**Kick-off: window cleaning robot**

We are starting a corded robot that clings to a window, wets the glass and wipes it. The customer is a consumer brand that sells to households with large or high panes and will have it made under contract. It sits in the middle of the market: cost matters in every piece, but a machine that falls or leaves streaks ends the business. Plan for 50,000 a year.

What it must do:

- Work on upright panes, inside or outside, framed or frameless, travelling and pointing in any direction.
- Rub dried dirt off, and leave no wheel or tread marks on wet glass.
- Carry 70 ml of water and wet the glass on both sides of the machine, in any attitude.
- Notice a frameless edge before it loses its hold.
- Stay on the glass for at least 15 minutes after the mains fails, and call for help.
- Stop moving at one press of a button on the machine, without letting go.

Limits:

- At most 330 x 160 x 95 mm, so that it passes behind shutters and window bars.
- At most 1.25 kg without water.
- Its wiping material is washed after each use, so it comes off and goes on without tools.

What it must fit:

- The brand's mains adapter: 24 V, 72 W, with a 5.5 x 2.5 mm barrel plug and an M8 x 0.75 screw collar.
- The brand's safety rope, whose hook is 6 mm thick. The anchorage takes 700 N, for a fall of 2 m.

Handling: users press the machine onto the glass with a flat hand, so the top takes 150 N in its middle.

Processes and suppliers are open. Please come back with a layout, the main sizes and a verdict on each point above.

The designer's answer:

## What the pane asks for

At the brief's limit the robot weighs 1.25 kg plus 70 g of water: 13 N, pulling parallel to the glass. The hold has to come from friction, so something must press the machine on. Wet cloth on glass is the uncertain part. I size the drives for a friction of 0.7, which is the worst case for them, and then ask how low it may fall before the robot slips.

Four cases size the rest: the fall into the rope (700 N), the hand on top (150 N), the mains failure, and the adapter's 3 A.

## How it holds and moves

| Choice | Alternative at the brief's limits | Why it loses |
|---|---|---|
| Two turning suction discs, each behind a cloth | Two belts inside one suction field of about 140 x 310 mm, with 120 N at 2,800 Pa | It holds harder, but the belts run on wet glass and mark it, and the cloth is only dragged |
| One fan over a shared chamber | One 36 W fan for each disc | Two draw 3 A, all that the adapter gives |
| Motor lying down, with a worm | Motor upright on a gearcase of the same height | 54 + 38 + 5 mm of terminals is 97 mm, over the limit before any cover |
| Wick and ultrasonic mesh | Tank that drains by gravity | It runs dry whenever the outlet points up |

With discs, all the suction presses on the cloths. One disc grips while its motor swings the body about it; the other slides and scrubs; then they change roles. The cloths are 145 mm across on axes 150 mm apart, which leaves 5 mm between them.

A flat land under each cloth holder's rim seals the cloth to the pane. At 2,800 Pa within its middle radius of about 61.5 mm, each disc is pressed on with 33 N.

## Air, from cloth to waist

Air passes through the cloth, under the holder's ribs, between the drive disc's spokes and through a 42 mm hole into a chamber that joins both discs. The 72 mm impeller sits midway. At 20,000 rpm its tips run at 2,094 rad/s x 0.036 m = 75 m/s. I expect about 3,000 Pa in the chamber, still to be tested; the controller holds 2,800. The front plate runs 0.5 mm over the inlet, so little air leaks back.

The exhaust leaves through slots in both sides of the waist. It is damp, so the main board is varnished, but for its headers and the pressure sensor.

Where a disc turns under the body, a foam ring presses a loose PTFE ring on it. The foam seals and the PTFE slides.

The fan's stack sets the height: floor at 18 mm, shroud top at 45.6, motor to 67.6, loudspeaker from 74.2, panel at 82.

## Turning a disc

| | Torque |
|---|---|
| Scrubbing: 0.7 x 33 N x 0.0615 m, plus 0.12 for the seal | 1.54 N m |
| Gripping at the mass limit, with the full tank at the far end: 12.3 N x 0.075 m + 0.7 N x 0.2 m, plus 0.12 for the seal and 0.3 to speed up | 1.48 N m |
| Motor, rated: 9 mN m x 330 x 0.52 | 1.54 N m |
| Motor at its current limit: 13 mN m x 330 x 0.52 | 2.2 N m |

The worm gives 66 to 1 in one step, and a 10-tooth pinion on a 50-tooth gear gives the other 5. Output speed is 8,200 / 330 = 25 rpm. On an upward swing the scrubbing disc has to turn against the swing, so that its reaction, up to 1.42 N m, helps the gripping motor. If it turned with the swing, the gripping motor would need 1.48 + 1.42 = 2.9 N m, more than it gives. On a downward swing it has to turn with it, or weight and reaction ask 1.06 + 1.42 = 2.5 N m of a gripping cloth that holds 1.42. The scrubbing cloth's sideways drag during the swing isn't in these sums: it reaches 0.7 x 33 N x 0.15 m = 3.5 N m if that disc doesn't turn on the glass. So the swing must be much slower than the scrubbing; both speeds are to be worked out and tested.

At 2.2 N m the gear's teeth carry 2.2 / 0.025 = 88 N. Even at the rated torque I estimate up to 60 MPa at the pinion's roots with shocks, about twice what acetal bears for long. So the pinion is oil-filled sintered bronze, running on a steel pin.

The worm's thrust goes into its own ball bearing. Its hub slides on the motor's flatted shaft, so the motor takes none. The output shaft is 8 mm, in two ball bearings. The torque reverses at every step, so gear and drive disc are both pressed on squares.

## Water without a pump

The tank is a crescent round the front drive. A wick runs from it through each silicone water tube to a felt pad behind the mesh, and feeds it in any attitude. A membrane in the lid lets air in. The two nozzles lie diagonally opposite and lean 25 degrees toward the glass.

## Rope and hand

The rope goes round a 5 mm steel pin in an open bay, with 7 mm clear behind the pin and 9 mm of height. In bending, 700 N gives about 130 MPa if the pin is held at the edges of that gap, and 200 MPa if at the middles of its holes. That is close to the yield of soft 304, so the pin is cold-drawn to yield at 500 MPa or more. Under the bare pin the lower body's floor would see about 23 MPa; a steel bush, 8 mm across, lowers that to 16. In the longer hole above the bay the ABS sees 8.

The top panel spans a 16.8 mm loudspeaker opening. With 150 N spread over it, the 2 mm sheet sees 15 MPa, and up to three times that beside a grille hole.

## What each piece is made of

At 50,000 a year hard moulds pay for every plastic piece except the PTFE rings.

| Pieces | Material | Process and what it asks |
|---|---|---|
| Lower body, upper shell, waist inserts, chamber cover, fan shroud, cloth holders, button | ABS | Moulded; main walls mostly about 2 mm, draft; slides for nozzle holes, rope bay and fan outlets |
| Top panel, lamp lenses | PC | Moulded; the panel is gated on its back |
| Panel trim, nozzle tips | ABS | Moulded, plated |
| Gearcases and lids | PA6-GF30 | Moulded; output bearing seats bored |
| Drive discs; worm wheels | Acetal | Moulded; the wheels' slanting teeth are hobbed |
| Output gears | PA6 | Moulded with teeth |
| Pinions | Bronze | Sintered; one level |
| Worms; output shafts, rope bush | Brass; 303 stainless | Turned; then broached, or milled square; the bush is only bored |
| Impeller plates, blades; hub | Aluminium | Stamped and staked; turned |
| Tank and lid, nozzle cups and retainers | ABS | Moulded, welded ultrasonically |
| Filler cap | Silicone | Pressed |
| Cloths | Microfibre | Cut, gathered, sewn to an elastic |
| Slip rings; gaskets and pads | PTFE; foam, silicone, felt | Cut from sheet |
| Boards | FR4 | Etched, soldered; the main board is then varnished |

Motors, bearings, mesh atomisers, battery, sensor, loudspeaker, socket, tubes and screws are bought.

## Power, leads and the mains failure

At their limits the fan draws 1.5 A, the discs 1.32, one atomiser 0.08 and the logic 0.04: 2.94 A. A 14.8 V, 500 mAh pack feeds only fan and logic when the mains fails. 7.4 Wh at about 20 W lasts some 20 minutes. At the 1,900 Pa that I expect then, the discs are pressed on with 45 N together.

No wire crosses a turning joint. Only leads that can be swapped without harm share a plug type. Leads to the upper shell have loops, so that it lifts 60 mm before they are unplugged.

## Building and opening it

Both gearmotors and the fan are built on the bench. The rope pin's bush is pressed into the lower body from below. The lower body takes the suction chamber's cover, drives, fan, nozzles, tank, tubes, battery and main board, all from above. The shell, with its panel, button and socket, is plugged in and held by six screws from below. Then, with the robot on its back, slip rings, drive discs and clothed holders go on.

The user pulls a holder, with its twelve catches, off the drive disc by hand and strips the cloth. With both holders off, six screws open the housing for a new battery.

## Verdict on each target

- **Size:** met for the machine itself, 295 x 145 x 82 mm over the cloths and panel, before the edge sensors, which must stay within the limits. With the adapter connected, to be tested: the plug stands upright in a socket whose mouth is 67.5 mm above the glass, so only 27.5 mm is left for plug and cord. The brand must tell us their height; if it is more, the socket has to lie flat.
- **Mass:** to be weighed on samples, 1.06 kg nominal; my sum of the pieces may reach 1.13 kg, which leaves 0.12 kg for its error and the edge sensors.
- **Upright pane, any direction:** to be tested. Swinging against gravity at 1.13 kg plus a full tank takes 0.97 N m, and so a friction of 0.97 / (33 x 0.0615) = 0.48 on the gripping cloth, before the other cloth's help and sideways drag, its own share of the weight, the hanging cord's pull and the speeding up. Soapy glass may give less; then the vacuum or the lands' middle radius must grow. A frame shows as a rise in motor current, also to be tested. Outdoors, rain can enter the exhaust slots; so that it can't stop the fan, the fan's driver is varnished, the plugs are filled with contact grease and the pack is sealed in its sleeve. All this is to be tried under a spray.
- **Rubbing, no marks:** only cloth touches the glass; result to be tested.
- **Water:** 70 ml as drawn, with nothing to spare, so it is to be measured. Wetting on both sides in any attitude is still to be shown, above all with a nozzle uppermost. I expect only 0.2 ml a minute from each wick, a thin film that may not soften heavy dirt; to be tested.
- **Frameless edge:** missed. A pressure sensor sees the vacuum fall, but the shared chamber weakens both discs at once. Sensors just outside both cloths must see the edge before a land crosses it, and give way at a frame so that the cloth still reaches it. The size limits leave them 17 mm at each end and 7 mm at each side, and their current comes out of the adapter's last 0.06 A. At 25 rpm the free disc, 150 mm from the gripping axis, moves sideways at 0.39 m/s and crosses those 7 mm in 0.02 s, so the swing must be slowed until it stops within them. The kind of sensor, its mounting and that speed are to be worked out.
- **Mains failure:** to be tested. A new pack lasts about 20 minutes on paper, an aged one less, and at the mass limit the 45 N needs a friction of 13 / 45 = 0.29 on wet glass. The loudspeaker calls. The controller refuses to start on a pack that holds less than 6 Wh: 20 W x 0.25 h = 5 Wh, and a fifth more because the 20 W is an estimate. An aged pack still shows its full voltage, so a gauge on the main board tracks what it holds.
- **Stop button:** to be tested; it halts the discs and the fan runs on. The worm doesn't lock and there is no brake, so at rest the weight hangs on both axles and needs a friction of 13 / 66 = 0.2.
- **Cloth change without tools:** met; I reckon 25 N to put a holder on and 30 N at its rim to pull it off.
- **Adapter:** to be tested, 2.94 A of 3 A before the edge sensors. The controller lets the two nozzles spray only in turn, as both at once would make it 3.02 A. The socket is drawn for the plug and its collar.
- **Rope:** the 6 mm hook fits; 700 N to be tested with a drop. The pin yields at more than twice its stress, but only 3.5 mm of ABS lie between its bush and the housing's end, and 1.6 mm at the rounded lower edge, where the bare pin would leave 5 and 3. The floor's share of the pull, about 400 N, shears this ABS at some 17 MPa, so it may tear out first; the pin must then move inward.
- **150 N on top:** met for the panel, 3 x 15 = 45 MPa against PC's yield of about 60; the shell under it and the drives' bearings, which pass the push on to the discs, are to be tested.
- **Cost:** not costed; each piece is to be priced before release.

The other thin margin is drive torque: scrubbing at a friction of 0.7 uses all the motor's rated torque, and only the current limit's 2.2 N m lies above it.

The model that follows doesn't have the edge sensors; the release waits for them and for the tests named above.

design.py (build123d, millimetres) builds the pieces and their assembly, and ends with product, the parts list, where each made piece names the folder of its shop programs. Its other words: bodies: what moves as one, the first standing still; joins: how the copies of a body hold; joints: a tree, each at 0 in the pose drawn; holds_by: the pair that keeps a setting, or hand, or load; couples: gears, screws, belts and cables; cables: drawn only; order: each copy with the way it comes from, and how far; show: about six seconds of the product at work; stands: false if it is held, hung or bolted down; mounted: what a wall, door or bench holds; yearly: how many are made in a year; spec: the ratings, loads, sizes and flows of such a product; drives: what moves each axis; tools: tool points with their payload. Part 1 of 3:

FILE: design.py
"""Twin-disc window cleaning robot with two ultrasonic nozzles. The pane is the floor; the button's end points to +y."""

import functools
import math

from build123d import *


WALL = 2
DRAFT = 1
RIB_DRAFT = 0.6
SHUT_OFF = 3  # lean of the faces on which a mould's halves shut
INNER_R, THIN_R = 1, 0.8  # where a floor meets its walls, and where these are thinner
FIT = 0.05  # interference of a press fit in plastic
DIRECTOR = (0.6, 0.4)  # foot and height of the ridge that melts in an ultrasonic weld

# Screws, as thread x length, and their holes
BIG_SCREW, BIG_PILOT, BIG_CLEAR, BIG_BOSS = (2.9, 9.5), 2.35, 3.3, 6
SMALL_SCREW, SMALL_PILOT, SMALL_CLEAR, SMALL_BOSS = (2.2, 6.5), 1.8, 2.5, 5
MOUNT_SCREW, MOUNT_PILOT = (2, 6), 1.7
MOTOR_SCREW, DISC_SCREW, DISC_WASHER = (2.5, 5), (3, 8), (9, 0.8)

# Housing
LOBE_R, LOBE_Y, WAIST = 71.5, 74, 65
FLOOR_Z, SEAM_Z, CREASE_Z, TOP_Z = 18, 34.5, 56, 82
FLOOR_TOP = FLOOR_Z + WALL
BAND_STEP, BAND_DRAFT, BAND_EDGE = 0.3, 2.5, 2
REBATE, REBATE_H, REBATE_PLAY = 1, 2, 0.15
PLINTH_R, PLINTH_Y, PLINTH_WAIST = 44.5, 59.5, 40.7
FOOT_Z, FOOT_RISE, FOOT_REACH = 62.5, 10.5, 110  # the plinth's foot is lowest at the waist
RIDGE_Z, RIDGE_DROP = 78.5, 3  # upper edge of the finger scoops
CROWN_WAIST, CROWN_END = 1, 3
PANEL_R, PANEL_FRONT, PANEL_REAR = 38.7, 52, -62
DECK_Z, DECK_T = TOP_Z - WALL, 1.8
TRIM_W, TRIM_FLANGE, TRIM_FLANGE_T = 1.9, 1.5, 0.9
PANEL_GATE, TRIM_GATE = (0, -20), (0, PANEL_FRONT + PANEL_R - TRIM_W)  # both on the back
GATE_ROOM, TRIM_GATE_ROOM = 6, 3.4
GRILLE = [(0, 1, 2), (3.1, 6, 1.6), (6, 12, 1.1)]  # radius, count, hole
BUTTON_Y, BUTTON_D = 59, 16.5
BUTTON_FLANGE, BUTTON_FLANGE_T, BUTTON_PLAY = 18.5, 1.1, 0.45
SOCKET_Y, SOCKET_WELL, SOCKET_Z = -123, 10.3, 63
SOCKET_HEAD, SOCKET_LOCK = 4.5, (8, 0.75, 4)  # thread, pitch and depth for the plug's screw collar
INSERT_L, INSERT_Z, INSERT_TOP, INSERT_CORNER = 93, 55, 75.3, 6
INSERT_GAP, INSERT_FLANGE, INSERT_T = 0.25, 3, 3.1
SLOTS, SLOT_PITCH, SLOT_W, SLOT_TOP = 20, 4.4, 1.8, 73.3
WINDOW_W, WINDOW_TOP = 74, 39  # where the tank shows in the front end
ROPE_PIN, ROPE_HEAD, ROPE_PIN_Y = (5, 20), (8, 1.6), -137
ROPE_BAY_R, ROPE_GAP, ROPE_FLARE = 9.5, (21.5, 30.5), 10  # 7 x 9 clear all round the pin
ROPE_BUSH = (8, 3.4)  # round the pin in the floor, under the bay
TOWERS = [(41.5, 46.5), (62, 1), (-62, 1)]  # about each disc's axis
TOWER_Z, TOWER_D, TOWER_BORE, FLOOR_RIB_Y = 44, 8.8, 6.2, 12
LAMP_X, LENS_D, LENS_FLANGE, LENS_TOP, LAMP_D = 56, 6, 9, 22.5, 3

# Discs
DISC_Y = 75
CLOTH_D, CLOTH_T, CLOTH_H, CLOTH_EDGE, HEM_R = 145, 4, 16, 6, 55
CLOTH_STRETCH = 1.5  # the cloth is sewn 2% under the holder's size
HOLDER_R, HOLDER_TOP, HOLDER_WEB = CLOTH_D / 2 - CLOTH_T + CLOTH_STRETCH, CLOTH_H - CLOTH_T, 1.6
HOLDER_RIM, HOLDER_EYE, HOLDER_RIBS, HOLDER_RIB, HOLDER_RING = 2.2, 28, 24, 1.1, 41
LAND_R, RIB_LIFT, FLUTE = 54, 0.5, (3, 0.6)  # the sealing land runs from LAND_R to the rim
ELASTIC_D = 2.5
HOOKS, HOOK_R, HOOK_W, HOOK_T, HOOK_BARB, HOOK_RAMPS = 12, 26.5, 4.6, 1.15, 0.6, (25, 65)
PEGS, PEG_R, PEG_D = 6, 33, 4
DISC_R, DISC_EYE, DISC_TOP, DISC_SPOKES = 38, 26.8, HOLDER_TOP + WALL, 12
SPOKE_W, SPOKE_R = 2.3, (0.5, 1.5)  # width at the root; radii into hub and rim
DISC_HUB, DISC_HUB_Z, DISC_GRIP, HUB_NOSE, FUNNEL = 13.5, (5, 22), 0.02, 0.8, 1.2
SEAL_R, SEAL_T, SLIP_T, GROOVE_Z = (30, 34), 3, 2, 14.4
SLIP_TABS, SLIP_TAB, SLIP_CORNER = 3, (4, 36.5), 0.5  # width and reach

# Suction chamber
AIR_HOLE, CHAMBER_R = 42, 22
FOAM_T, FOAM_GAP = 2, 1.4  # gaskets, free and squeezed
CASE_Z = 31  # underside of gearcases and fan shroud
COVER_TOP, COVER_T, COVER_R, PLATFORM_R = CASE_Z - FOAM_GAP, 1.8, 26, 44
COVER_Z = COVER_TOP - COVER_T
GASKET_R, FAN_SEAL = (20.5, 25.5), (PLATFORM_R - 5, PLATFORM_R)
COVER_SCREWS = [(29.5, -37), (-29.5, -37), (-18.2, 26.9)]  # about each disc's axis
TAP_AT, TAP_D, TAP_NOSE, TAP_BORE = (-15, 45), 3, 2.4, 1.2  # pressure tapping
TAP_TUBE, TAP_TUBE_END = (4, 2), (4.3, 2.5)  # free, and where it is stretched over a tail
BARB_D, BARB_BORE, BARB_L, WATER_TUBE, WICK_D = 4.4, 2.6, 7, (6, 4), 2.5

# Disc drive, about its output axis
SPUR_M, PINION_TEETH, GEAR_TEETH, SPUR_SHIFT = 1, 10, 50, 0.35
WORM_M, WORM_D, WHEEL_TEETH = 0.6, 5.4, 66
PRESSURE_ANGLE, BACKLASH = 20, 0.08
LEAD_ANGLE = math.degrees(math.asin(WORM_M / WORM_D))  # and the slant of the wheel's teeth; both are right-handed
WORM_LEAD = math.pi * WORM_M / math.cos(math.radians(LEAD_ANGLE))
WHEEL_D = WHEEL_TEETH * WORM_LEAD / math.pi
RATIO = WHEEL_TEETH * GEAR_TEETH / PINION_TEETH
WHEEL_ANGLE = 44
WHEEL_X, WHEEL_Y = (SPUR_M * (PINION_TEETH + GEAR_TEETH) / 2 * f(math.radians(WHEEL_ANGLE)) for f in (math.cos, math.sin))
WORM_X, WORM_Z = WHEEL_X + (WHEEL_D + WORM_D) / 2, 45
WORM_OD, WORM_ROOT, WORM_GROOVE = WORM_D + 2 * WORM_M, WORM_D - 2.5 * WORM_M, 0.45
WORM_HUB, WORM_THREAD, WORM_NECK, WORM_END = (6, 11.5), (15.5, 26.5), 3.8, 36.7
WORM_FIT, WORM_BORE_L, WORM_DRILL, WORM_DRILL_L = 0.04, 3.5, 1.7, 8  # the drilling beyond the bore takes the broach's chips
WORM_BEARING, WORM_BEARING_Y, CLIP = (3, 7, 3, 4.3), 32, (1.9, 4.5, 0.5)  # 683; E-clip: groove, outside, thickness
CLIP_PLAY, POCKET_WALL, POCKET_NOTCH, POCKET_TOP = 0.04, 1.6, 5.4, 47.5
GEAR_Z, GEAR_FACE, GEAR_HUB, GEAR_RIM = 33.7, 7.3, 13, 20
PINION_Z, PINION_FACE, WHEEL_FACE, WHEEL_RIM = 33.5, 8.3, 6, 17
PINION_SEAT, PINION_PLAY, WHEEL_HUB = 4.5, 0.1, 15.4  # how far the pinion's teeth go into the wheel; its play on the pin
WHEEL_PIN, WHEEL_PIN_Z = (4, 26), 26
LOWER_BEARING, LOWER_BEARING_Z = (8, 16, 5, 10.6), 27  # 688-2RS, whose seals keep the vacuum: bore, outside, width, inner ring
UPPER_BEARING, UPPER_BEARING_Z = (6, 13, 5, 8.2), 46.5  # 686
INNER_GRIP, OUTER_GRIP, OUTER_PLAY, END_FLOAT = 0.005, 0.05, 0.02, 0.2  # k5 on the shafts; tight in the case; sliding, and free endwise, in the lid
SHAFT_D, SHAFT_COLLAR, SHAFT_FLATS, SHAFT_CHAMFER = 8, 9.6, 6.4, 0.4
SHAFT_Z, SHAFT_FLAT_TOP, SHAFT_TAP, SHAFT_DRILL = 8.7, DISC_HUB_Z[1] + 0.5, 8.2, 10.5
SHAFT_STEPS = [z - SHAFT_Z for z in (LOWER_BEARING_Z + LOWER_BEARING[2], GEAR_Z, UPPER_BEARING_Z, UPPER_BEARING_Z + UPPER_BEARING[2])]  # collar, gear seat, shoulder, end
MOTOR_Y, MOTOR_D, MOTOR_L, MOTOR_CAP, MOTOR_TABS, MOTOR_TAB_X = -3, 27.7, 37.8, 5.5, 5, 9
MOTOR_SHAFT, MOTOR_FLAT, MOTOR_BOSS, MOTOR_HOLES, MOTOR_TAPPED = (2.3, 12), (2, 7), (10, 2), 16, 3
CASE_R, CASE_WHEEL_R, CASE_SIDE, CASE_FRONT, CASE_CORNER = 28.4, 23.3, 57, 40, 8
CASE_SPLIT, CASE_LIP, LID_TOP, LID_T = 41, 0.9, 54, 1.8
MOTOR_WALL = (23, 2.5, 52)  # width, thickness, top
CASE_EARS, EAR_TURNS, EAR_D = [(-32.7, -3), (32, 46.5), (61.3, 16)], (5, -112, 180), 8
GUSSET, GUSSET_TURNS = (12, 1.2, 14), [(90, 270), (180,), (110, 240)]  # reach, thickness and height; their directions from the post under each ear
CASE_LUGS, LUG_DEPTH = [(-28.1, 11.8), (14, -27), (-2, 35.5), (59, 26)], 7
BOARD_POSTS = [(14, -19), (-14, -19), (14, 17), (-14, 17)]
CASE_SEAL = (10.5, 18)

# Fan
IMPELLER_D, IMPELLER_EYE, IMPELLER_T, IMPELLER_Z = 72, 28, 0.8, 32
BLADES, BLADE_T, BLADE_H, BLADE_R, BLADE_OFFSET, BLADE_ARC, BLADE_END = 9, 0.6, 7, 26, 18.5, (220, 282), 1
BLADE_TABS, TAB_W, TAB_SLOT, TAB_HEAD = (232, 270), 3, (3.05, 0.7), (4, 1.3, 0.4)
BACK_PLATE_Z = IMPELLER_Z + IMPELLER_T + BLADE_H
HUB_FLANGE, HUB_SPIGOT, HUB_NOSE_D, HUB_BEAD, HUB_Z, HUB_GRIP = 12, 9, 7.4, (10, 0.5), (-1.5, 2.8), 0.01  # heights from the back plate's underside
INLET_D, INLET_GAP = 27, 0.5
VOLUTE_R, SHROUD_TOP, OUTLET_W = (37.3, 42), 45.6, 24  # at the tongue and at the outlet
GUARD_R, GUARD_T, GUARD_TOP, GUARD_VENT, GUARD_GATE = 19.2, 1.2, 73, 4, 10.5
FORK_X, FORK_Z, FORK_TOP = 34, 47.4, 52
FAN_MOUNTS = [(x, y) for x in (-46, 46) for y in (-19, 19)]
MOUNT_HOLE, MOUNT_BORE, MOUNT_D, MOUNT_T, MOUNT_SQUEEZE = 6, 4, 9, 1.5, 0.3
MOUNT_TOP = CASE_Z + 2 * MOUNT_T - MOUNT_SQUEEZE
FAN_BELL, FAN_H, FAN_PILOT, FAN_HOLES_R, FAN_SHAFT, FAN_STUD, FAN_BOARD = 28, 22, 12, 9.5, 5, (4, 7.5), (36, 5.5)

# Water
TANK_R, TANK_END, TANK_START, TANK_SLANT = (38.5, 67.8), 9, 103, 22
TANK_SPLIT, TANK_TOP, TANK_FLOOR, TANK_DRAFT, TANK_LIP, HORN_LEDGE = WINDOW_TOP - WALL, 57, 1.6, 1.2, 1.2, 1.6
TANK_EARS, TANK_OUTLETS, OUTLET_Z = [(-13, 33), (-26, 22)], (-44.5, -52.5), 31
VENT_Y, VENT_D, MEMBRANE = 58, 2, (8, 0.3)
FILLER_Z, FILLER_D, CAP_D, CAP_T, FILLER_PAD = 27.7, 8, 13, 1.6, 1.8
PULL_L, PULL_W, PULL_T, PULL_RIBS, PULL_RIB_PITCH = 17, 8, 1.1, 3, 2.6
SCOOP, SCOOP_DEEP = (7.5, 25), 2.8
NOZZLE_Y, NOZZLE_Z, NOZZLE_HOLE, NOZZLE_TILT = 49.5, 26.5, 12, 25
TIP_D, TIP_MOUTH, TIP_BORE, TIP_FLANGE, TIP_FLAT = 7.4, 5, 3.4, 11, 4.9
PIEZO_D, PIEZO_T, PIEZO_SEAL, PIEZO_SEAL_T, PIEZO_SEAL_GAP = 16, 0.8, (4, 8), 1, 0.8
CUP_D, CUP_BORE, CUP_ROOM, HOOD_D = 20, 16.4, 10, 13
TIP_S, RETAINER_S, CUP_S, SEAT_S, CUP_BACK_S = 2.8, 5.6, 6.8, 7.8, 14.3  # along the nozzle, from the wall inward
SHOULDER_S, CUP_FLOOR_S = SEAT_S + 2 * PIEZO_SEAL_GAP + PIEZO_T, CUP_BACK_S - 1.5
FELT_D, FELT_T = 6, 4  # squeezed 15% between mesh and cup
CUP_EAR, CUP_EAR_Z, CUP_EAR_T, CUP_EAR_FRONT, CUP_EAR_L, CUP_EAR_R = (9.3, 13.5), 30.3, 1.8, 6.3, 6.6, 1.5

# Electrics
BOARD_T, BOARD_Z, BOARD_W, BOARD_Y, BOARD_CORNER = 1.6, 59, 62, (-25, 43), 2
BOARD_TOP = BOARD_Z + BOARD_T
WIRE, LEAD_CREST = 1.2, 14.1
PIN_PITCH, PIN_HOLE, PIN_W, PLUG_TOP = {"XH": 2.5, "PH": 2}, {"XH": 1, "PH": 0.75}, {"XH": 0.64, "PH": 0.5}, {"XH": 9.8, "PH": 8}  # JST's two series
HEADER_BODY = {"XH": (2.45, -3.4, 2.35, 7, 0.8), "PH": (1.95, -2.8, 1.7, 6, 0.5)}  # beyond the end pins, back, front, height, wall
# Series and ways. Only leads that can be swapped without harm share a plug
SUPPLY_PLUG, BATTERY_PLUG, FAN_PLUG = ("XH", 2), ("XH", 3), ("XH", 4)
SIGNAL_PLUG, NOZZLE_PLUG, MOTOR_PLUG = ("PH", 2), ("PH", 3), ("PH", 4)
SOCKETS = {  # plug, x and y from the rear disc's axis, turn
    "rear motor": (MOTOR_PLUG, -27, 37, 90), "left lamp": (SIGNAL_PLUG, -27, 28, 90), "left nozzle": (NOZZLE_PLUG, -27, 19, 90), "supply": (SUPPLY_PLUG, -27, 4, 90),
    "right nozzle": (NOZZLE_PLUG, 27, 37, -90), "right lamp": (SIGNAL_PLUG, 27, 28, -90), "front motor": (MOTOR_PLUG, 27, 19, -90), "battery": (BATTERY_PLUG, 27, 4, -90),
    "button": (SIGNAL_PLUG, -14, 39, 0), "fan": (FAN_PLUG, 0, 39, 0), "loudspeaker": (SIGNAL_PLUG, 13, 39, 0)}
SENSOR_AT, SENSOR_W, SENSOR_H, SENSOR_PORT = (-17, 30), 8, 3.5, 5
KEY_BOARD, KEY_BOARD_TOP, KEY_POSTS, KEY_PAD_HOLE, KEY_PADS = (32, 16), 70.5, 12, 0.6, [(-1.8, -6), (1.8, -6)]
SWITCH_W, SWITCH_BODY, SWITCH_H, SWITCH_D, SWITCH_TRAVEL = 6, 3.5, 7, 3.5, 0.25
SPEAKER_D, SPEAKER_H, SPEAKER_OPEN = 20, 4, 16.8
BATTERY, BATTERY_R, BATTERY_ANGLE, BATTERY_PAD, CRADLE_H = (21, 38, 31), 49.5, 130, 1, 14


def slope(degrees):
    return math.tan(math.radians(degrees))


def polar(r, degrees):
    return r * math.cos(math.radians(degrees)), r * math.sin(math.radians(degrees))


def both_ends(spots):
    """Places given about the front disc's axis, and their twins about the rear one."""
    return [(s * x, s * (DISC_Y + y)) for s in (1, -1) for x, y in spots]


LOBE_LEAN = 2 * math.atan2(LOBE_R - WAIST, LOBE_Y)  # where lobe and waist arcs meet
WAIST_R = LOBE_Y / math.sin(LOBE_LEAN) - LOBE_R
NOZZLE_YAW = math.degrees(math.asin(NOZZLE_Y / WAIST_R))
NOZZLE_X = WAIST + WAIST_R - math.sqrt(WAIST_R**2 - NOZZLE_Y**2) - BAND_STEP - WALL - (SEAM_Z - NOZZLE_Z) * slope(BAND_DRAFT)
NOZZLE_RISE = NOZZLE_Z + WALL * slope(NOZZLE_TILT)
ENDS = [Rot(0, 0, 0), Rot(0, 0, 180)]
DRIVES = [end * Pos(0, DISC_Y, 0) for end in ENDS]
NOZZLE_FEET = [end * Pos(-NOZZLE_X, NOZZLE_Y, 0) * Rot(0, 0, NOZZLE_YAW) for end in ENDS]  # x points inward
NOZZLE_AXIS = Pos(0, 0, NOZZLE_RISE) * Rot(0, 90 - NOZZLE_TILT, 0)  # z points inward and up
NOZZLES = [foot * NOZZLE_AXIS for foot in NOZZLE_FEET]
BATTERY_PLACE = DRIVES[1] * Rot(0, 0, BATTERY_ANGLE) * Pos(BATTERY_R, 0, FLOOR_TOP)
ALONG_Y = Rot(-90, 0, 0)
FLIP = Rot(180, 0, 0)


# Features that several pieces share

def rod(d, z0, z1):
    return Solid.make_cylinder(d / 2, abs(z1 - z0), Plane.XY.offset(min(z0, z1)))


def post(d, root, tip, draft=RIB_DRAFT):
    """A drafted round, d across at its tip."""
    return Solid.make_cone(d / 2 + abs(tip - root) * slope(draft), d / 2, abs(tip - root), Plane((0, 0, root), z_dir=(0, 0, tip - root)))


def block(x0, x1, y0, y1, z0, z1):
    return Solid.make_box(x1 - x0, y1 - y0, z1 - z0, Plane((x0, y0, z0)))


def tapered(outline, root, tip, draft=DRAFT, inset=0):
    """The outline, a function of its inset, drawn from root to tip with draft."""
    ends = [(root, inset), (tip, inset + abs(tip - root) * slope(draft))]
    return Solid.make_loft([outline(i).face().outer_wire().moved(Pos(0, 0, z)) for z, i in ends], ruled=True)


def edges_at(solid, z):
    return solid.edges().filter_by_position(Axis.Z, z - 0.01, z + 0.01)


def rounded_at(solid, z, r=INNER_R):
    return solid.fillet(r, edges_at(solid, z))


def hollow(outline, mouth, floor, draft, inset, r=INNER_R):
    """The drafted room inside a cup, rounded where it meets the floor."""
    return rounded_at(tapered(outline, mouth, floor, draft, inset), floor, r)


def footed(outline, root, tip, draft, inset=0, r=INNER_R):
    """A drafted boss that runs out into its floor with a radius; the sole under it lies within that floor."""
    boss = tapered(outline, root, tip, draft, inset)
    whole = boss.fuse(tapered(outline, root, root - math.copysign(0.3, tip - root), 0, inset - r - 0.05))
    return whole.fillet(r, [edge for edge in edges_at(whole, root) if boss.distance_to(edge @ 0.5) < 0.01])


def rib(x0, x1, width, root, tip):
    """A drafted rib along x, width thick at its tip."""
    grow = abs(tip - root) * slope(RIB_DRAFT)
    return Solid.make_loft([Wire.make_rect(x1 - x0 + 2 * g, width + 2 * g, Plane(((x0 + x1) / 2, 0, z))) for z, g in ((root, grow), (tip, 0))], ruled=True)


def director(outline, inset, face, way):
    """The ridge of an ultrasonic weld, along the outline. It is drawn as moulded, in the mating face that it melts into."""
    (foot, height), tip = DIRECTOR, 0.1
    flank = math.degrees(math.atan2((foot - tip) / 2, height))
    return tapered(outline, face, face + way * height, flank, inset - foot / 2).cut(tapered(outline, face, face + way * height, -flank, inset + foot / 2))


def ring_rib(r0, r1, root, tip, draft=DRAFT):
    grow = abs(tip - root) * slope(draft)
    return turned((r0 - grow, root), (r1 + grow, root), (r1, tip), (r0, tip))


def turned(*profile):
    """A solid of revolution from corners (r, z)."""
    return Solid.revolve(Face(Wire.make_polygon([(r, 0, z) for r, z in profile])), 360, Axis.Z)


def pilot(d, mouth, bottom, draft=0):
    """A cored hole with a lead-in."""
    lead = math.copysign(0.3, bottom - mouth)
    return turned((0, mouth), (d / 2 + 0.3, mouth), (d / 2, mouth + lead), (d / 2 - abs(bottom - mouth) * slope(draft), bottom), (0, bottom))


def barb(root, tip):
    """A hose tail with a ridge; the mould parts along it."""
    r, way = BARB_D / 2, math.copysign(1, tip - root)
    return turned((0, root), (r, root), (r, tip - 2.6 * way), (r + 0.2, tip - 2.4 * way), (r - 0.2, tip), (0, tip))


def housing_outline(inset):
    r = LOBE_R - inset
    x, y = r * math.cos(LOBE_LEAN), LOBE_Y - r * math.sin(LOBE_LEAN)
    with BuildSketch() as outline:
        with BuildLine():
            for s in (1, -1):
                ThreePointArc((s * x, s * y), (0, s * (LOBE_Y + r)), (-s * x, s * y))
                ThreePointArc((s * x, y), (s * (WAIST - inset), 0), (s * x, -y))
        make_face()
    return outline.sketch


def stadium(r, front, rear):
    with BuildSketch() as outline:
        with Locations((0, (front + rear) / 2)):
            SlotCenterToCenter(front - rear, 2 * r, rotation=90)
    return outline.sketch


def panel_outline(inset):
    return stadium(PANEL_R - inset, PANEL_FRONT, PANEL_REAR)


def chamber_outline(inset):
    return stadium(CHAMBER_R - inset, DISC_Y, -DISC_Y)


def oblong(length, width, corner):
    def outline(inset):
        with BuildSketch() as shape:
            RectangleRounded(length - 2 * inset, width - 2 * inset, corner - inset)
        return shape.sketch
    return outline


def disc_outline(d):
    def outline(inset):
        with BuildSketch() as shape:
            Circle(d / 2 - inset)
        return shape.sketch
    return outline


def flatted(d, across):
    """A round with one flat, on its +y side."""
    with BuildSketch() as outline:
        Circle(d / 2)
        with Locations((0, -d / 2)):
            Rectangle(2 * d, across, align=(Align.CENTER, Align.MIN), mode=Mode.INTERSECT)
    return outline.sketch


def square_drive(fit):
    """The output shaft's four flats, fit larger across."""
    with BuildSketch() as outline:
        Circle((SHAFT_D + fit) / 2)
        Rectangle(SHAFT_FLATS + fit, SHAFT_FLATS + fit, mode=Mode.INTERSECT)
    return outline.sketch


def teeth(module, count, shift, phase, helix=0, thinner=BACKLASH):
    """Involute teeth in the plane square to their axis, the first centred on the angle phase."""
    stretch = 1 / math.cos(math.radians(helix))
    angle, pitch = math.atan(stretch * slope(PRESSURE_ANGLE)), stretch * module * count / 2
    base, tip, root = pitch * math.cos(angle), pitch + module * (1 + shift), pitch - module * (1.25 - shift)
    involute = lambda a: math.tan(a) - a
    half = lambda r: math.degrees((math.pi / 2 + 2 * shift * math.tan(angle)) / count - thinner / (2 * pitch) + involute(angle) - involute(math.acos(min(base / r, 1))))
    low = max(base, root)
    with BuildSketch() as wheel:
        with BuildLine() as rim:
            edges = []
            for k in range(count):
                at = phase + k * 360 / count
                for side in (-1, 1):
                    edges.append(Edge.make_three_point_arc(*(polar(r, at + side * half(r)) for r in (low, (low + tip) / 2, tip))))
                    if root < low:
                        edges.append(Edge.make_line(polar(root, at + side * half(low)), polar(low, at + side * half(low))))
                edges.append(Edge.make_line(polar(tip, at - half(tip)), polar(tip, at + half(tip))))
                edges.append(Edge.make_line(polar(root, at + half(low)), polar(root, at + 360 / count - half(low))))
            add(edges)
        make_face()
    return wheel.sketch


# The skin: side band, crowned shoulder, cove, scooped plinth

def contour(r, front, rear, waist, height):
    """Two lobes of radius r joined by a hollow waist; height is a function of y."""
    lean = 2 * math.atan2(r - waist, (front - rear) / 2)
    lobe = [polar(r, math.degrees(-lean + k * (math.pi + 2 * lean) / 16)) for k in range(17)]
    end_x, end_y = lobe[0][0], (front - rear) / 2 + lobe[0][1]
    side = [(waist + (end_x - waist) * (k / 4) ** 2, (front + rear) / 2 - end_y * k / 4) for k in range(-4, 5)]
    runs = [[(x, front + y) for x, y in lobe], [(-x, y) for x, y in side], [(-x, rear - y) for x, y in lobe], side[::-1]]
    return Wire([Edge.make_spline([(x, y, height(y)) for x, y in run], parameters=list(range(len(run)))) for run in runs])


def foot_rise(y):
    return math.sin(math.pi / 2 * y / FOOT_REACH) ** 2


@functools.cache
def skin(deep=0):
    """The upper housing as one solid, or the room that lies deep under its surface."""
    lobes = lambda step, z: contour(LOBE_R - step - deep, LOBE_Y, -LOBE_Y, WAIST - step - deep, lambda y: z)
    plinth = lambda out, z: contour(PLINTH_R + out - deep, PLINTH_Y, -PLINTH_Y, PLINTH_WAIST + out - deep, z)
    rim = lobes(0, SEAM_Z - deep)
    crease = [lobes(step, CREASE_Z + up - 0.6 * deep) for step, up in ((0.4, -0.7), (0.65, 0), (1.2, 0.55))]
    cove = [plinth(out, lambda y: FOOT_Z + FOOT_RISE * foot_rise(y) + up - deep) for out, up in ((1.4, -0.4), (0.4, 0.1), (0, 1.1))]
    middle, spread = (LOBE_Y + PLINTH_Y) / 2, (LOBE_R + LOBE_Y) / (PLINTH_R + PLINTH_Y) / 2 + 0.5
    crown = lambda y: (CREASE_Z + FOOT_Z) / 2 + CROWN_WAIST + (FOOT_RISE / 2 + CROWN_END - CROWN_WAIST) * foot_rise(y / spread) - 0.8 * deep
    shoulder = contour((LOBE_R + PLINTH_R) / 2 - deep, middle, -middle, (WAIST + PLINTH_WAIST) / 2 - deep, crown)
    ridge = plinth(-0.6, lambda y: RIDGE_Z - RIDGE_DROP * (y / (PLINTH_R + PLINTH_Y)) ** 6 - 0.75 * deep)
    top_r = PANEL_R + 0.7 - 0.9 * deep
    top = contour(top_r, PANEL_FRONT + 1.5 * deep, PANEL_REAR, top_r, lambda y: TOP_Z - 1 - (1 + DECK_T) * deep / WALL)
    bands = [[rim, crease[0]], crease, [crease[2], shoulder, cove[0]], cove, [cove[2], ridge], [ridge, top]]
    faces = [face for band in bands for face in Shell.make_loft(band, ruled=len(band) == 2).faces()]
    return Solid(Shell([Face(rim), *faces, Face(top)])).fix()


def shell_room():
    """The inside of the upper shell, rounded under the plinth's ridge and round the deck."""
    room = skin(WALL)
    rings = room.edges().filter_by(lambda edge: edge.length > PANEL_R and edge.bounding_box().min.Z > RIDGE_Z - RIDGE_DROP - WALL)
    return room.fillet(THIN_R, rings)


def waist_window(inset=0, flange=0):
    """The room of the right waist insert, drawn through the shell along x with the insert's draft."""
    ends = []
    for x in (PANEL_R - 8, LOBE_R):
        grow = (WAIST - 10 - x) * slope(RIB_DRAFT)
        half, low, top = INSERT_L / 2 + flange - inset + grow, INSERT_Z + inset - grow, INSERT_TOP - inset - flange / 2
        with BuildSketch(Plane.YZ.offset(x)) as outline:
            Polygon((-half, low), (half, low), (half, top), (-half, top), align=None)
            fillet(outline.vertices().group_by(Axis.Y)[-1], INSERT_CORNER - inset)
        ends.append(outline.sketch.face().outer_wire())
    return Solid.make_loft(ends, ruled=True)


def tank_notch(end, draft):
    """The room of the tank's window, from the housing's seam up or down to end."""
    return Pos(0, LOBE_Y + LOBE_R) * tapered(oblong(WINDOW_W, 39, 2), SEAM_Z + math.copysign(REBATE_H, SEAM_Z - end), end, draft)


def bay_outline(inset):
    """Half round behind the rope's pin, and flaring from there out through the rear end."""
    (x, y), reach = polar(ROPE_BAY_R - inset, ROPE_FLARE), 30
    mouth = x + reach * slope(ROPE_FLARE)
    with BuildSketch() as outline:
        with BuildLine(Plane((0, ROPE_PIN_Y))):
            ThreePointArc((x, y), (0, ROPE_BAY_R - inset), (-x, y))
            Polyline((-x, y), (-mouth, y - reach), (mouth, y - reach), (x, y))
        make_face()
    return outline.sketch


def rope_bay():
    """The open recess in which the safety rope, or its hook, goes round the pin; floor and roof are drafted for a slide."""
    low, high = ROPE_GAP
    with BuildPart() as bay:
        extrude(bay_outline(0), high + 1)
        add(Pos(0, ROPE_PIN_Y, (low + high) / 2) * Rot(90, 0, 0) * rib(-30, 30, high - low - 0.2, 30, -ROPE_BAY_R - 1), mode=Mode.INTERSECT)
    return bay.part


def nozzle_holes():
    return [end * Pos(0, NOZZLE_Y, NOZZLE_Z) * Rot(0, -90, 0) * rod(NOZZLE_HOLE, NOZZLE_X - 2, 2 * LOBE_R) for end in ENDS]


# Housing

def make_upper_shell():
    underside = DECK_Z - DECK_T
    with BuildPart() as bosses:
        with Locations(*both_ends(TOWERS)):
            add(post(BIG_BOSS, FOOT_Z + 4, TOWER_Z))
        with Locations((0, ROPE_PIN_Y)):
            over_pin = FLOOR_Z + ROPE_PIN[1] + ROPE_HEAD[1] + 0.2  # shuts the rope pin in
            add([post(ROPE_HEAD[0] - 1, FOOT_Z + 4, over_pin), Rot(0, 0, -90) * rib(3, 10, 1.1, FOOT_Z + 4, over_pin)])
        with Locations((0, SOCKET_Y)):
            add(post(SOCKET_WELL + 2 * WALL, RIDGE_Z, SOCKET_Z - WALL))
        add(skin(WALL / 2), mode=Mode.INTERSECT)
    with BuildPart() as cores:  # each boss is cored up to the wall
        with Locations(*both_ends(TOWERS)):
            add(pilot(BIG_PILOT, TOWER_Z, FOOT_Z + 4, RIB_DRAFT))
        with Locations((0, ROPE_PIN_Y)):
            add(post(ROPE_HEAD[0] - 4.5, over_pin, FOOT_Z + 4))
        add(skin(WALL), mode=Mode.INTERSECT)
    with BuildPart() as shell:
        add(skin())
        add(shell_room(), mode=Mode.SUBTRACT)
        add(bosses.part)
        add(cores.part, mode=Mode.SUBTRACT)
        with Locations((0, SOCKET_Y)):  # well of the supply socket
            add([post(SOCKET_WELL, RIDGE_Z, SOCKET_Z), rod(8.2, CREASE_Z, SOCKET_Z + 1)], mode=Mode.SUBTRACT)
        add(tapered(housing_outline, SEAM_Z - 1, SEAM_Z + REBATE_H, 0, REBATE), mode=Mode.SUBTRACT)
        add(tapered(panel_outline, TOP_Z, DECK_Z, 0, -0.1), mode=Mode.SUBTRACT)
        add(ring_rib(SPEAKER_D / 2 + 0.15, SPEAKER_D / 2 + 1.4, underside + 0.5, underside - 2))
        add(rod(SPEAKER_OPEN, underside - 3, TOP_Z), mode=Mode.SUBTRACT)
        for spot, d in ((PANEL_GATE, GATE_ROOM), (TRIM_GATE, TRIM_GATE_ROOM)):  # holes in the deck clear the vestiges of the gates
            with Locations(spot):
                add(rod(d, underside - 0.1, TOP_Z), mode=Mode.SUBTRACT)
        with Locations((-KEY_POSTS, BUTTON_Y), (KEY_POSTS, BUTTON_Y)):
            add(post(SMALL_BOSS - 0.4, underside + 0.5, KEY_BOARD_TOP))
            add(pilot(SMALL_PILOT, KEY_BOARD_TOP, underside), mode=Mode.SUBTRACT)
        with Locations((0, BUTTON_Y)):
            add(rod(BUTTON_FLANGE + 0.9, underside - 0.1, TOP_Z), mode=Mode.SUBTRACT)
        add([end * waist_window() for end in ENDS] + [tank_notch(WINDOW_TOP + 0.2, 0)], mode=Mode.SUBTRACT)
    return shell.part


def insert_slots():
    """Exhaust slots, whose lower ends follow the plinth's foot."""
    slots = []
    for k in range(SLOTS):
        y = (k - (SLOTS - 1) / 2) * SLOT_PITCH
        low = FOOT_Z + FOOT_RISE * foot_rise(y) + 1.7
        high = SLOT_TOP - max(abs(y) - INSERT_L / 2 + INSERT_CORNER, 0) / 2
        ends = [Wire.make_rect(SLOT_W + grow, high - low + grow, Plane((x, y, (low + high) / 2), x_dir=(0, 1, 0), z_dir=(1, 0, 0))) for x, grow in ((PANEL_R - 3, -0.1), (PLINTH_R + 1, 0.2))]
        slots.append(Solid.make_loft(ends, ruled=True))
    return slots


def make_waist_insert():
    with BuildPart() as flange:  # lies behind the shell at both ends
        add(skin(WALL + 0.03))
        add(waist_window(INSERT_GAP, INSERT_FLANGE), mode=Mode.INTERSECT)
    with BuildPart() as insert:
        add(skin())
        add(waist_window(INSERT_GAP), mode=Mode.INTERSECT)
        add(flange.part)
        add(skin(INSERT_T), mode=Mode.SUBTRACT)
        add(insert_slots(), mode=Mode.SUBTRACT)
    return insert.part


def make_panel_trim():
    with BuildPart() as trim:
        extrude(panel_outline(0), WALL)
        chamfer(trim.edges().group_by(Axis.Z)[-1], 0.5)
        add(tapered(panel_outline, WALL, TRIM_FLANGE_T, 0, TRIM_W), mode=Mode.SUBTRACT)
        extrude(panel_outline(TRIM_W + TRIM_FLANGE), WALL, mode=Mode.SUBTRACT)
    return trim.part


def make_top_panel():
    with BuildPart() as panel:
        extrude(panel_outline(TRIM_W + TRIM_FLANGE + 0.1), WALL)
        add(tapered(panel_outline, WALL, TRIM_FLANGE_T + 0.05, 0, TRIM_W + 0.1))  # the lip traps the trim
        for r, count, d in GRILLE:
            with PolarLocations(r, count):
                Hole(d / 2)
        with Locations((0, BUTTON_Y, WALL)):
            CounterSinkHole(BUTTON_D / 2 + 0.4, BUTTON_D / 2 + 0.9, counter_sink_angle=90)
    return panel.part


def make_button():
    plunger, flange = KEY_BOARD_TOP + SWITCH_H - DECK_Z, -BUTTON_PLAY - BUTTON_FLANGE_T
    stem = KEY_BOARD_TOP + SWITCH_BODY + SWITCH_TRAVEL + BUTTON_PLAY - DECK_Z
    with BuildPart() as button:
        add(rod(BUTTON_D, flange, WALL))
        fillet(button.edges().group_by(Axis.Z)[-1], 0.4)
        add(rod(BUTTON_FLANGE, flange, -BUTTON_PLAY))  # captive under the panel
        add(rod(BUTTON_D - 2.6, flange, 0.5), mode=Mode.SUBTRACT)
        add(post(SWITCH_D + 1.9, 0.5, stem))  # the stem rides on the switch's plunger
        add([rod(SWITCH_D - FIT, stem, plunger), rod(2.2, plunger, 0.5)], mode=Mode.SUBTRACT)
    return button.part


def body_room():
    """The inside of the lower body. It leaves the walls and roof of the rope's bay, and is rounded where they meet floor and band."""
    roof = ROPE_GAP[1] + WALL
    bay = rounded_at(tapered(bay_outline, FLOOR_TOP, roof, DRAFT, -WALL - 0.1), roof, 1.5)
    band = tapered(housing_outline, SEAM_Z, FLOOR_TOP, BAND_DRAFT, BAND_STEP + WALL)
    room = band.cut(bay)
    on_floor = lambda edge: edge.center().Z < FLOOR_TOP + 0.01
    on_both = lambda edge: all(part.shell().distance_to(edge @ 0.5) < 0.01 for part in (bay, band))
    return room.fillet(INNER_R, [edge for edge in room.edges() if on_floor(edge) or on_both(edge)])


def rope_anchor():
    """A boss on the bay's roof, under the pin's head, that a rib ties to the housing."""
    with BuildPart() as anchor:
        with Locations((0, ROPE_PIN_Y)):
            add(Rot(0, 0, -90) * rib(3, 10, 3, ROPE_GAP[1], SEAM_Z))
        add(tapered(housing_outline, SEAM_Z, FLOOR_TOP, BAND_DRAFT, BAND_STEP + WALL / 2), mode=Mode.INTERSECT)
        with Locations((0, ROPE_PIN_Y)):
            add(post(ROPE_PIN[0] + 2 * WALL, ROPE_GAP[1], FLOOR_Z + ROPE_PIN[1]))
    return anchor.part


def seal_groove():
    """Two ribs round the rotary seal; notches in the outer one keep the slip ring from turning."""
    with BuildPart() as groove:
        add([ring_rib(r, r + 1.2, FLOOR_Z, GROOVE_Z) for r in (SEAL_R[0] - 1.4, SEAL_R[1] + 0.2)])
        with PolarLocations(0, SLIP_TABS):
            add(block(SEAL_R[1] - 1, SLIP_TAB[1], -SLIP_TAB[0] / 2 - 0.15, SLIP_TAB[0] / 2 + 0.15, GROOVE_Z, GROOVE_Z + 2), mode=Mode.SUBTRACT)
    return groove.part


def drive_posts():
    """They take the disc's torque, which reverses at every step, so their roots are rounded and gussets brace them."""
    (reach, thick, height), top = GUSSET, CASE_SPLIT - WALL
    with BuildPart() as gusset:
        add(rib(BIG_BOSS / 2 - 1, reach, thick, FLOOR_TOP, FLOOR_TOP + height))
        add(turned((0, FLOOR_TOP), (reach, FLOOR_TOP), (BIG_BOSS / 2 - 0.2, FLOOR_TOP + height), (0, FLOOR_TOP + height)), mode=Mode.INTERSECT)
    with BuildPart() as posts:
        for spot, turns in zip(CASE_EARS, GUSSET_TURNS):
            with Locations(spot):
                add(footed(disc_outline(BIG_BOSS), FLOOR_TOP, top, RIB_DRAFT, (FLOOR_TOP - top) * slope(RIB_DRAFT)))
                add([Rot(0, 0, turn) * gusset.part for turn in turns])
    return posts.part


def make_lower_body():
    inside = BAND_STEP + WALL
    with BuildPart() as body:
        add(tapered(housing_outline, SEAM_Z, FLOOR_Z, BAND_DRAFT, BAND_STEP))
        fillet(body.edges().group_by(Axis.Z)[0], BAND_EDGE)
        add(tapered(housing_outline, SEAM_Z, SEAM_Z + REBATE_H - 0.3, 0, REBATE + REBATE_PLAY))
        add([body_room(), tapered(housing_outline, SEAM_Z, SEAM_Z + REBATE_H, 0, inside)], mode=Mode.SUBTRACT)
        add([tank_notch(FLOOR_TOP, TANK_DRAFT), *nozzle_holes()], mode=Mode.SUBTRACT)
        # suction chamber and the grooves of the rotary seals
        add(footed(chamber_outline, FLOOR_TOP, COVER_Z - FOAM_GAP, DRAFT, -WALL))
        add(hollow(chamber_outline, COVER_Z - FOAM_GAP, FLOOR_TOP, DRAFT, 0), mode=Mode.SUBTRACT)
        with Locations(*DRIVES):
            add(seal_groove())
            add(rod(AIR_HOLE, FLOOR_Z, FLOOR_TOP + INNER_R), mode=Mode.SUBTRACT)
        # screw bosses
        nozzle_ears = [tuple((foot * Pos(CUP_EAR[0], y)).position)[:2] for foot in NOZZLE_FEET for y in (-CUP_EAR[1], CUP_EAR[1])]
        for spots, top, boss, hole in ((both_ends(COVER_SCREWS), COVER_Z, BIG_BOSS, BIG_PILOT),
                                       ([(x, DISC_Y + y) for x, y in TANK_EARS], TANK_SPLIT - WALL, BIG_BOSS, BIG_PILOT),
                                       (nozzle_ears, CUP_EAR_Z, SMALL_BOSS, SMALL_PILOT)):
            with Locations(*spots):
                add(post(boss, FLOOR_TOP, top))
                add(pilot(hole, top, FLOOR_TOP - 0.5, RIB_DRAFT), mode=Mode.SUBTRACT)
        with Locations(*DRIVES):
            add(drive_posts())
            with Locations(*CASE_EARS):
                add(pilot(BIG_PILOT, CASE_SPLIT - WALL, FLOOR_TOP - 0.5, RIB_DRAFT), mode=Mode.SUBTRACT)
        with Locations(*FAN_MOUNTS):
            add([post(MOUNT_D - 2, FLOOR_TOP, CASE_Z - MOUNT_T), post(MOUNT_BORE, CASE_Z - MOUNT_T, MOUNT_TOP)])
            add(pilot(MOUNT_PILOT, MOUNT_TOP, FLOOR_TOP + 1, RIB_DRAFT), mode=Mode.SUBTRACT)
        with Locations(*both_ends(TOWERS)):  # the shell's screws go up through these
            add(post(TOWER_D, FLOOR_TOP, TOWER_Z))
            add([post(TOWER_BORE, FLOOR_Z, TOWER_Z - WALL), rod(BIG_CLEAR, TOWER_Z - WALL, TOWER_Z)], mode=Mode.SUBTRACT)
        add(rope_anchor())
        add([rope_bay(), Pos(0, ROPE_PIN_Y) * pilot(ROPE_PIN[0] + 0.1, FLOOR_Z + ROPE_PIN[1], ROPE_GAP[0] + 1),
             Pos(0, ROPE_PIN_Y) * pilot(ROPE_BUSH[0] - FIT, FLOOR_Z, ROPE_GAP[0] + 0.5)], mode=Mode.SUBTRACT)
        with Locations(*[end * Pos(0, y, 0) for end in ENDS for y in (-FLOOR_RIB_Y, FLOOR_RIB_Y)]):  # floor ribs
            add(rib(CHAMBER_R + 1, WAIST - 2, 1.2, FLOOR_TOP, FLOOR_TOP + 4))
        with Locations(BATTERY_PLACE):  # battery cradle
            add(footed(oblong(BATTERY[0] + 4.6, BATTERY[1] + 4.6, 3.5), 0, CRADLE_H, RIB_DRAFT, r=THIN_R))
            add(hollow(oblong(BATTERY[0] + 1.6, BATTERY[1] + 1.6, 2), CRADLE_H, 0, RIB_DRAFT, 0, THIN_R), mode=Mode.SUBTRACT)
        with Locations((-LAMP_X, 0), (LAMP_X, 0)):
            add(rod(LENS_D, FLOOR_Z, FLOOR_TOP), mode=Mode.SUBTRACT)
    return body.part


def make_rope_bush():
    """Spreads the rope pin's load in the floor: 16 MPa on the ABS, where the bare pin would press with 23."""
    return flat_ring(((ROPE_PIN[0] + 0.1) / 2, ROPE_BUSH[0] / 2), ROPE_BUSH[1])


def make_lamp_lens():
    with BuildPart() as lens:
        add(rod(LENS_D - 0.2, -WALL - 1.2, LENS_TOP - FLOOR_TOP))
        fillet(lens.edges().group_by(Axis.Z)[0], 1)
        add(rod(LENS_FLANGE, 0, 1.2))
        add(rod(LAMP_D + 0.05, -WALL + 0.1, LENS_TOP - FLOOR_TOP), mode=Mode.SUBTRACT)
    return lens.part


# Suction chamber and seals

def make_chamber_cover():
    with BuildPart() as cover:
        with BuildSketch(Plane.XY.offset(COVER_Z)):
            add(stadium(COVER_R, DISC_Y, -DISC_Y))
            Circle(PLATFORM_R)
            for x, y in both_ends(COVER_SCREWS):
                inward = Vector(-x, max(-DISC_Y, min(y, DISC_Y)) - y).normalized()
                with Locations((x, y)):
                    SlotCenterPoint(3 * inward, (0, 0), EAR_D)
                    Circle(BIG_CLEAR / 2, mode=Mode.SUBTRACT)
        extrude(amount=COVER_T)
        lip = CHAMBER_R - GASKET_R[0] + 0.2  # locates the gasket
        add(tapered(chamber_outline, COVER_Z, COVER_Z - 2.5, DRAFT, lip))
        add(tapered(chamber_outline, COVER_Z - 2.5, COVER_Z, DRAFT, lip + 1.3), mode=Mode.SUBTRACT)
        add(post(INLET_D + 4, COVER_TOP, IMPELLER_Z - INLET_GAP, 3))  # runs close under the impeller's eye
        add(post(INLET_D, COVER_Z, IMPELLER_Z, 3), mode=Mode.SUBTRACT)
        with Locations((0, DISC_Y), (0, -DISC_Y)):
            add(rod(2 * CASE_SEAL[0], COVER_Z, COVER_TOP), mode=Mode.SUBTRACT)
        with Locations(TAP_AT):
            add([post(TAP_D, COVER_TOP, COVER_TOP + BARB_L - 1), post(TAP_NOSE, COVER_TOP + BARB_L - 1, COVER_TOP + BARB_L, 16)])
            add(rod(TAP_BORE, COVER_Z, COVER_TOP + BARB_L), mode=Mode.SUBTRACT)
    return cover.part


def make_chamber_gasket():
    with BuildPart() as gasket:
        with BuildSketch():
            add(stadium(GASKET_R[1], DISC_Y, -DISC_Y))
            add(stadium(GASKET_R[0], DISC_Y, -DISC_Y), mode=Mode.SUBTRACT)
        extrude(amount=FOAM_T)
    return gasket.part


def flat_ring(radii, thickness):
    with BuildPart() as ring:
        with BuildSketch():
            Circle(radii[1])
            Circle(radii[0], mode=Mode.SUBTRACT)
        extrude(amount=thickness)
    return ring.part


def make_gearcase_seal():
    return flat_ring(CASE_SEAL, FOAM_T)


def make_fan_seal():
    return flat_ring(FAN_SEAL, FOAM_T)


def make_rotary_seal():
    return flat_ring(SEAL_R, SEAL_T)


def make_slip_ring():
    """Lies loose on the foam, with its tabs in the groove's notches, and is pressed on the disc with 19 N: 0.12 N m of drag."""
    with BuildPart() as ring:
        with BuildSketch():
            Circle(SEAL_R[1])
            with PolarLocations(SLIP_TAB[1] / 2, SLIP_TABS):
                RectangleRounded(SLIP_TAB[1], SLIP_TAB[0], SLIP_CORNER)
            Circle(SEAL_R[0], mode=Mode.SUBTRACT)
        extrude(amount=SLIP_T)
    return ring.part


def make_piezo_seal():
    return flat_ring(PIEZO_SEAL, PIEZO_SEAL_T)


def make_felt_pad():
    with BuildPart() as pad:
        add(rod(FELT_D, 0, FELT_T))
    return pad.part


def make_battery_pad():
    with BuildPart() as pad:
        with BuildSketch():
            RectangleRounded(BATTERY[0], BATTERY[1], 2)
        extrude(amount=BATTERY_PAD)
    return pad.part

# Discs

def make_cloth():
    r, e, t = CLOTH_D / 2, CLOTH_EDGE, CLOTH_T
    with BuildPart() as cloth:  # its looped pile is left smooth
        with BuildSketch(Plane.XZ):
            with BuildLine():
                hem = CenterArc((HEM_R + e, CLOTH_H - t + e), e, 270, -math.degrees(math.acos(1 - t / e)))  # the hem's edge rolls under
                FilletPolyline((0, 0), (r, 0), (r, CLOTH_H), hem @ 1, radius=e)
                FilletPolyline((0, t), (r - t, t), (r - t, CLOTH_H - t), hem @ 0, radius=e - t)
                Line((0, 0), (0, t))
            make_face()
        revolve(axis=Axis.Z)
    return cloth.part


def make_hem_elastic():
    with BuildPart() as cord:  # lies in the curl of the hem's edge, and draws the cloth tight into the holder's flutes
        with Locations((0, 0, HOLDER_TOP + ELASTIC_D / 2)):
            Torus(HEM_R + CLOTH_EDGE - math.sqrt(2 * CLOTH_EDGE * ELASTIC_D), ELASTIC_D / 2)
    return cord.part


def holder_eye():
    """The funnel from the web's edge down to the ring of the catches, on which the ribs end."""
    ring_top, under = CLOTH_T + RIB_LIFT + 2, HOLDER_TOP - HOLDER_WEB
    return turned((0, ring_top), (HOOK_R - 0.3, ring_top), (HOLDER_EYE, under), (0, under))


def make_cloth_holder():
    """The flat land under its rim presses the cloth on the pane and seals it; the ribs within stand back, and the air passes under them."""
    under, middle, inner, lifted = HOLDER_TOP - HOLDER_WEB, (CLOTH_T + HOLDER_TOP) / 2, HOLDER_R - HOLDER_RIM, CLOTH_T + RIB_LIFT
    step, edge, trough, bore = 360 / HOLDER_RIBS, CLOTH_EDGE - CLOTH_T, CLOTH_T + HOLDER_WEB, DISC_HUB / 2 + 0.2
    with BuildPart() as holder:
        with BuildSketch(Plane.XZ) as section:
            Polygon((HOLDER_EYE, HOLDER_TOP), (HOLDER_EYE, under), (LAND_R - 0.15, under), (LAND_R, CLOTH_T), (HOLDER_R - 0.1, CLOTH_T), (HOLDER_R, middle), (HOLDER_R - 0.1, HOLDER_TOP),
                    (inner, HOLDER_TOP), (inner - 0.15, trough), (LAND_R + HOLDER_WEB, trough), (LAND_R + HOLDER_WEB - 0.15, HOLDER_TOP), align=None)
            corners = lambda *spots: section.vertices().filter_by(lambda v: any(math.dist((v.X, v.Y), spot) < 0.2 for spot in spots))
            fillet(corners((HOLDER_R, CLOTH_T), (HOLDER_R, HOLDER_TOP), (LAND_R, CLOTH_T), (LAND_R + HOLDER_WEB, HOLDER_TOP)), edge - 0.4)
            fillet(corners((LAND_R, under), (LAND_R + HOLDER_WEB, trough), (inner, trough)), THIN_R)
        revolve(axis=Axis.Z)
        with PolarLocations(HOLDER_R + FLUTE[0] / 2 - FLUTE[1], HOLDER_RIBS, step / 2):  # these key the cloth
            add([post(FLUTE[0], z, middle, DRAFT) for z in (CLOTH_T, HOLDER_TOP)], mode=Mode.SUBTRACT)
        add([ring_rib(HOLDER_RING, HOLDER_RING + HOLDER_RIB, under, CLOTH_T + 2), ring_rib(HOOK_R - 3, HOOK_R - 0.3, lifted, lifted + 2)])
        add(turned((bore, lifted), (bore + WALL + 0.2, lifted), (bore + WALL, HOLDER_TOP - 0.3), (bore + FUNNEL, HOLDER_TOP - 0.3), (bore + 0.1, HOLDER_TOP - 0.3 - FUNNEL)))  # finds the disc's hub from 2 mm aside
        with PolarLocations(0, HOLDER_RIBS, step / 2):
            add([rib(HOOK_R - 1, LAND_R + 0.8, HOLDER_RIB, under, lifted).cut(holder_eye()), rib(LAND_R + HOLDER_WEB - 0.6, inner + 0.3, HOLDER_RIB, trough, HOLDER_TOP)])
        with PolarLocations(0, HOLDER_RIBS // 2, step / 2):
            add(block(bore + 1, HOOK_R - 2, -0.8, 0.8, lifted, lifted + 2))
        with PolarLocations(0, HOOKS, step):  # catches over the drive disc's inner edge
            add(holder_hook())
        with PolarLocations(PEG_R, HOOKS, step):  # a hole for the pegs wherever the catches can enter
            add([rod(PEG_D + 0.2, under, HOLDER_TOP), post(PEG_D + 0.2, HOLDER_TOP, HOLDER_TOP - 0.6, 45)], mode=Mode.SUBTRACT)
    return holder.part


HOOK_START, HOOK_TIP = (DISC_TOP + (r - DISC_EYE) / slope(HOOK_RAMPS[1]) for r in (HOOK_R, DISC_EYE + HOOK_BARB))  # heights of the holding ramp


def hook_sides(low, high):
    """A catch is HOOK_W wide at its barb and widens toward its root, so that the blade which forms the barb shuts off on leaning sides."""
    return Solid.make_loft([Wire.make_rect(HOOK_R, HOOK_W + 2 * (HOOK_TIP - z) * slope(SHUT_OFF), Plane((HOOK_R, 0, z))) for z in (low, high)], ruled=True)


def holder_hook():
    """Its holding ramp draws the holder against the disc. All twelve go on with 25 N, hold 130 N, and let go with 30 N at the rim."""
    foot, tip, land = CLOTH_T + RIB_LIFT, DISC_EYE + HOOK_BARB, HOOK_TIP + 0.3
    top = land + (tip - HOOK_R) / slope(HOOK_RAMPS[0])
    with BuildPart() as hook:
        with BuildSketch(Plane.XZ):
            Polygon((HOOK_R - HOOK_T - 0.2, foot), (HOOK_R - 0.15, foot), (HOOK_R, HOOK_START), (tip, HOOK_TIP), (tip, land), (HOOK_R, top), (HOOK_R - HOOK_T + 0.15, top), align=None)
        revolve(axis=Axis.Z)
        add(hook_sides(foot, top), mode=Mode.INTERSECT)
    return hook.part


def spoke_outline(inset):
    """A spoke bends to and fro at every step, so it runs out into hub and rim with radii."""
    half, hub, eye, tip = SPOKE_W / 2 - inset, DISC_HUB / 2 - 0.1 - inset, DISC_EYE + inset, DISC_EYE + 1 - inset
    hub_end, eye_end = (half + r + 0.1 for r in SPOKE_R)
    with BuildSketch() as outline:
        with BuildLine():
            Polyline((hub - 1, 0), (hub - 1, hub_end), (hub, hub_end), (hub, half), (eye, half), (eye, eye_end), (tip, eye_end), (tip, 0))
            mirror(about=Plane.XZ)
        make_face()
        for x, r in zip((hub, eye), SPOKE_R):
            fillet(outline.vertices().sort_by_distance((x, 0))[:2], r)
    return outline.sketch


def make_drive_disc():
    """Its hub is a light press on the square, 180 N, so that reversing finds no play. It lies between the lower bearing's inner ring and the screw's washer, which seats on the shaft's end."""
    step, crest, rim, (nose, top) = 360 / HOLDER_RIBS, DISC_HUB_Z[1] - 1, FLOOR_Z - 2, DISC_HUB_Z
    with BuildPart() as spokes:  # deepest at the hub; air passes between them
        with PolarLocations(0, DISC_SPOKES):
            add(tapered(spoke_outline, HOLDER_TOP, crest, RIB_DRAFT))
        add(turned((0, 0), (DISC_R, 0), (DISC_R, rim), (DISC_EYE - 2, rim), (0, crest + 1)), mode=Mode.INTERSECT)
    with BuildPart() as disc:
        add(turned((DISC_EYE + 0.5, HOLDER_TOP), (DISC_R, HOLDER_TOP), (DISC_R, DISC_TOP), (DISC_EYE, DISC_TOP), (DISC_EYE, HOLDER_TOP + 0.5)))
        add([post(DISC_HUB, HOLDER_TOP, top, DRAFT), post(DISC_HUB, HOLDER_TOP, nose, DRAFT), post(LOWER_BEARING[3] - 0.2, top, LOWER_BEARING_Z)])
        chamfer(disc.edges().group_by(Axis.Z)[0], HUB_NOSE)
        add(spokes.part)
        with PolarLocations(PEG_R, PEGS, 3 * step):  # these drive the holder
            add(post(PEG_D - 0.3, HOLDER_TOP, HOLDER_TOP - 2.8, 3))
        add([tapered(lambda inset: square_drive(-DISC_GRIP), SHAFT_Z, top, 0), pilot(SHAFT_D + 0.15, LOWER_BEARING_Z, top, RIB_DRAFT), post(SHAFT_FLATS, top, top - 0.8, 45),
             post(DISC_WASHER[0] + 0.4, nose, SHAFT_Z)], mode=Mode.SUBTRACT)
    return disc.part


# Disc drive

def case_outline(inset):
    """Round the output gear, along the tangent to the worm wheel and round that, then square round the worm."""
    r, wheel_r, back, front, side = CASE_R - inset, CASE_WHEEL_R - inset, MOTOR_Y + inset, CASE_FRONT - inset, CASE_SIDE - inset
    wheel = Vector(WHEEL_X, WHEEL_Y)
    normal = WHEEL_ANGLE + math.degrees(math.acos((CASE_R - CASE_WHEEL_R) / wheel.length))
    start, nook = (math.sqrt(r * r - back * back), back), (WHEEL_X + math.sqrt(wheel_r**2 - (front - WHEEL_Y) ** 2), front)
    corner = CASE_CORNER - inset * (2 - math.sqrt(2))
    with BuildSketch() as outline:
        with BuildLine():
            gear = ThreePointArc(start, (-r, 0), polar(r, normal))
            tangent = Line(gear @ 1, wheel + polar(wheel_r, normal))
            ThreePointArc(tangent @ 1, wheel + (0, wheel_r), nook)
            FilletPolyline(nook, (side - corner, front), (side, front - corner), (side, back), radius=6 - inset)
            Line((side, back), start)
        make_face()
    return outline.sketch


def bearing_pocket():
    """The worm's ball bearing drops in between two notched walls, which take its thrust both ways."""
    _, outside, width, _ = WORM_BEARING
    floor, half = CASE_Z + WALL, outside / 2 + POCKET_WALL
    with BuildPart() as tower:
        add(rib(-half, half, width + 2 * POCKET_WALL, floor, POCKET_TOP))
        for d, length in ((outside + 0.02, width + 0.05), (POCKET_NOTCH, 3 * width)):
            add([Pos(0, 0, WORM_Z) * ALONG_Y * rod(d, -length / 2, length / 2), block(-d / 2, d / 2, -length / 2, length / 2, WORM_Z, POCKET_TOP)], mode=Mode.SUBTRACT)
        add(rib(-2, 2, width - 0.2, WORM_Z - 2, floor), mode=Mode.SUBTRACT)
        with Locations((0, 0, POCKET_TOP)):
            add(tapered(oblong(outside + 0.8, width + 0.8, 0.5), 0, -0.4, 45), mode=Mode.SUBTRACT)
        with Locations((WHEEL_X - WORM_X, WHEEL_Y - WORM_BEARING_Y - width / 2)):
            add(post(WHEEL_D + 2.4, POCKET_TOP, floor), mode=Mode.SUBTRACT)
    return Pos(WORM_X, WORM_BEARING_Y + width / 2) * tower.part
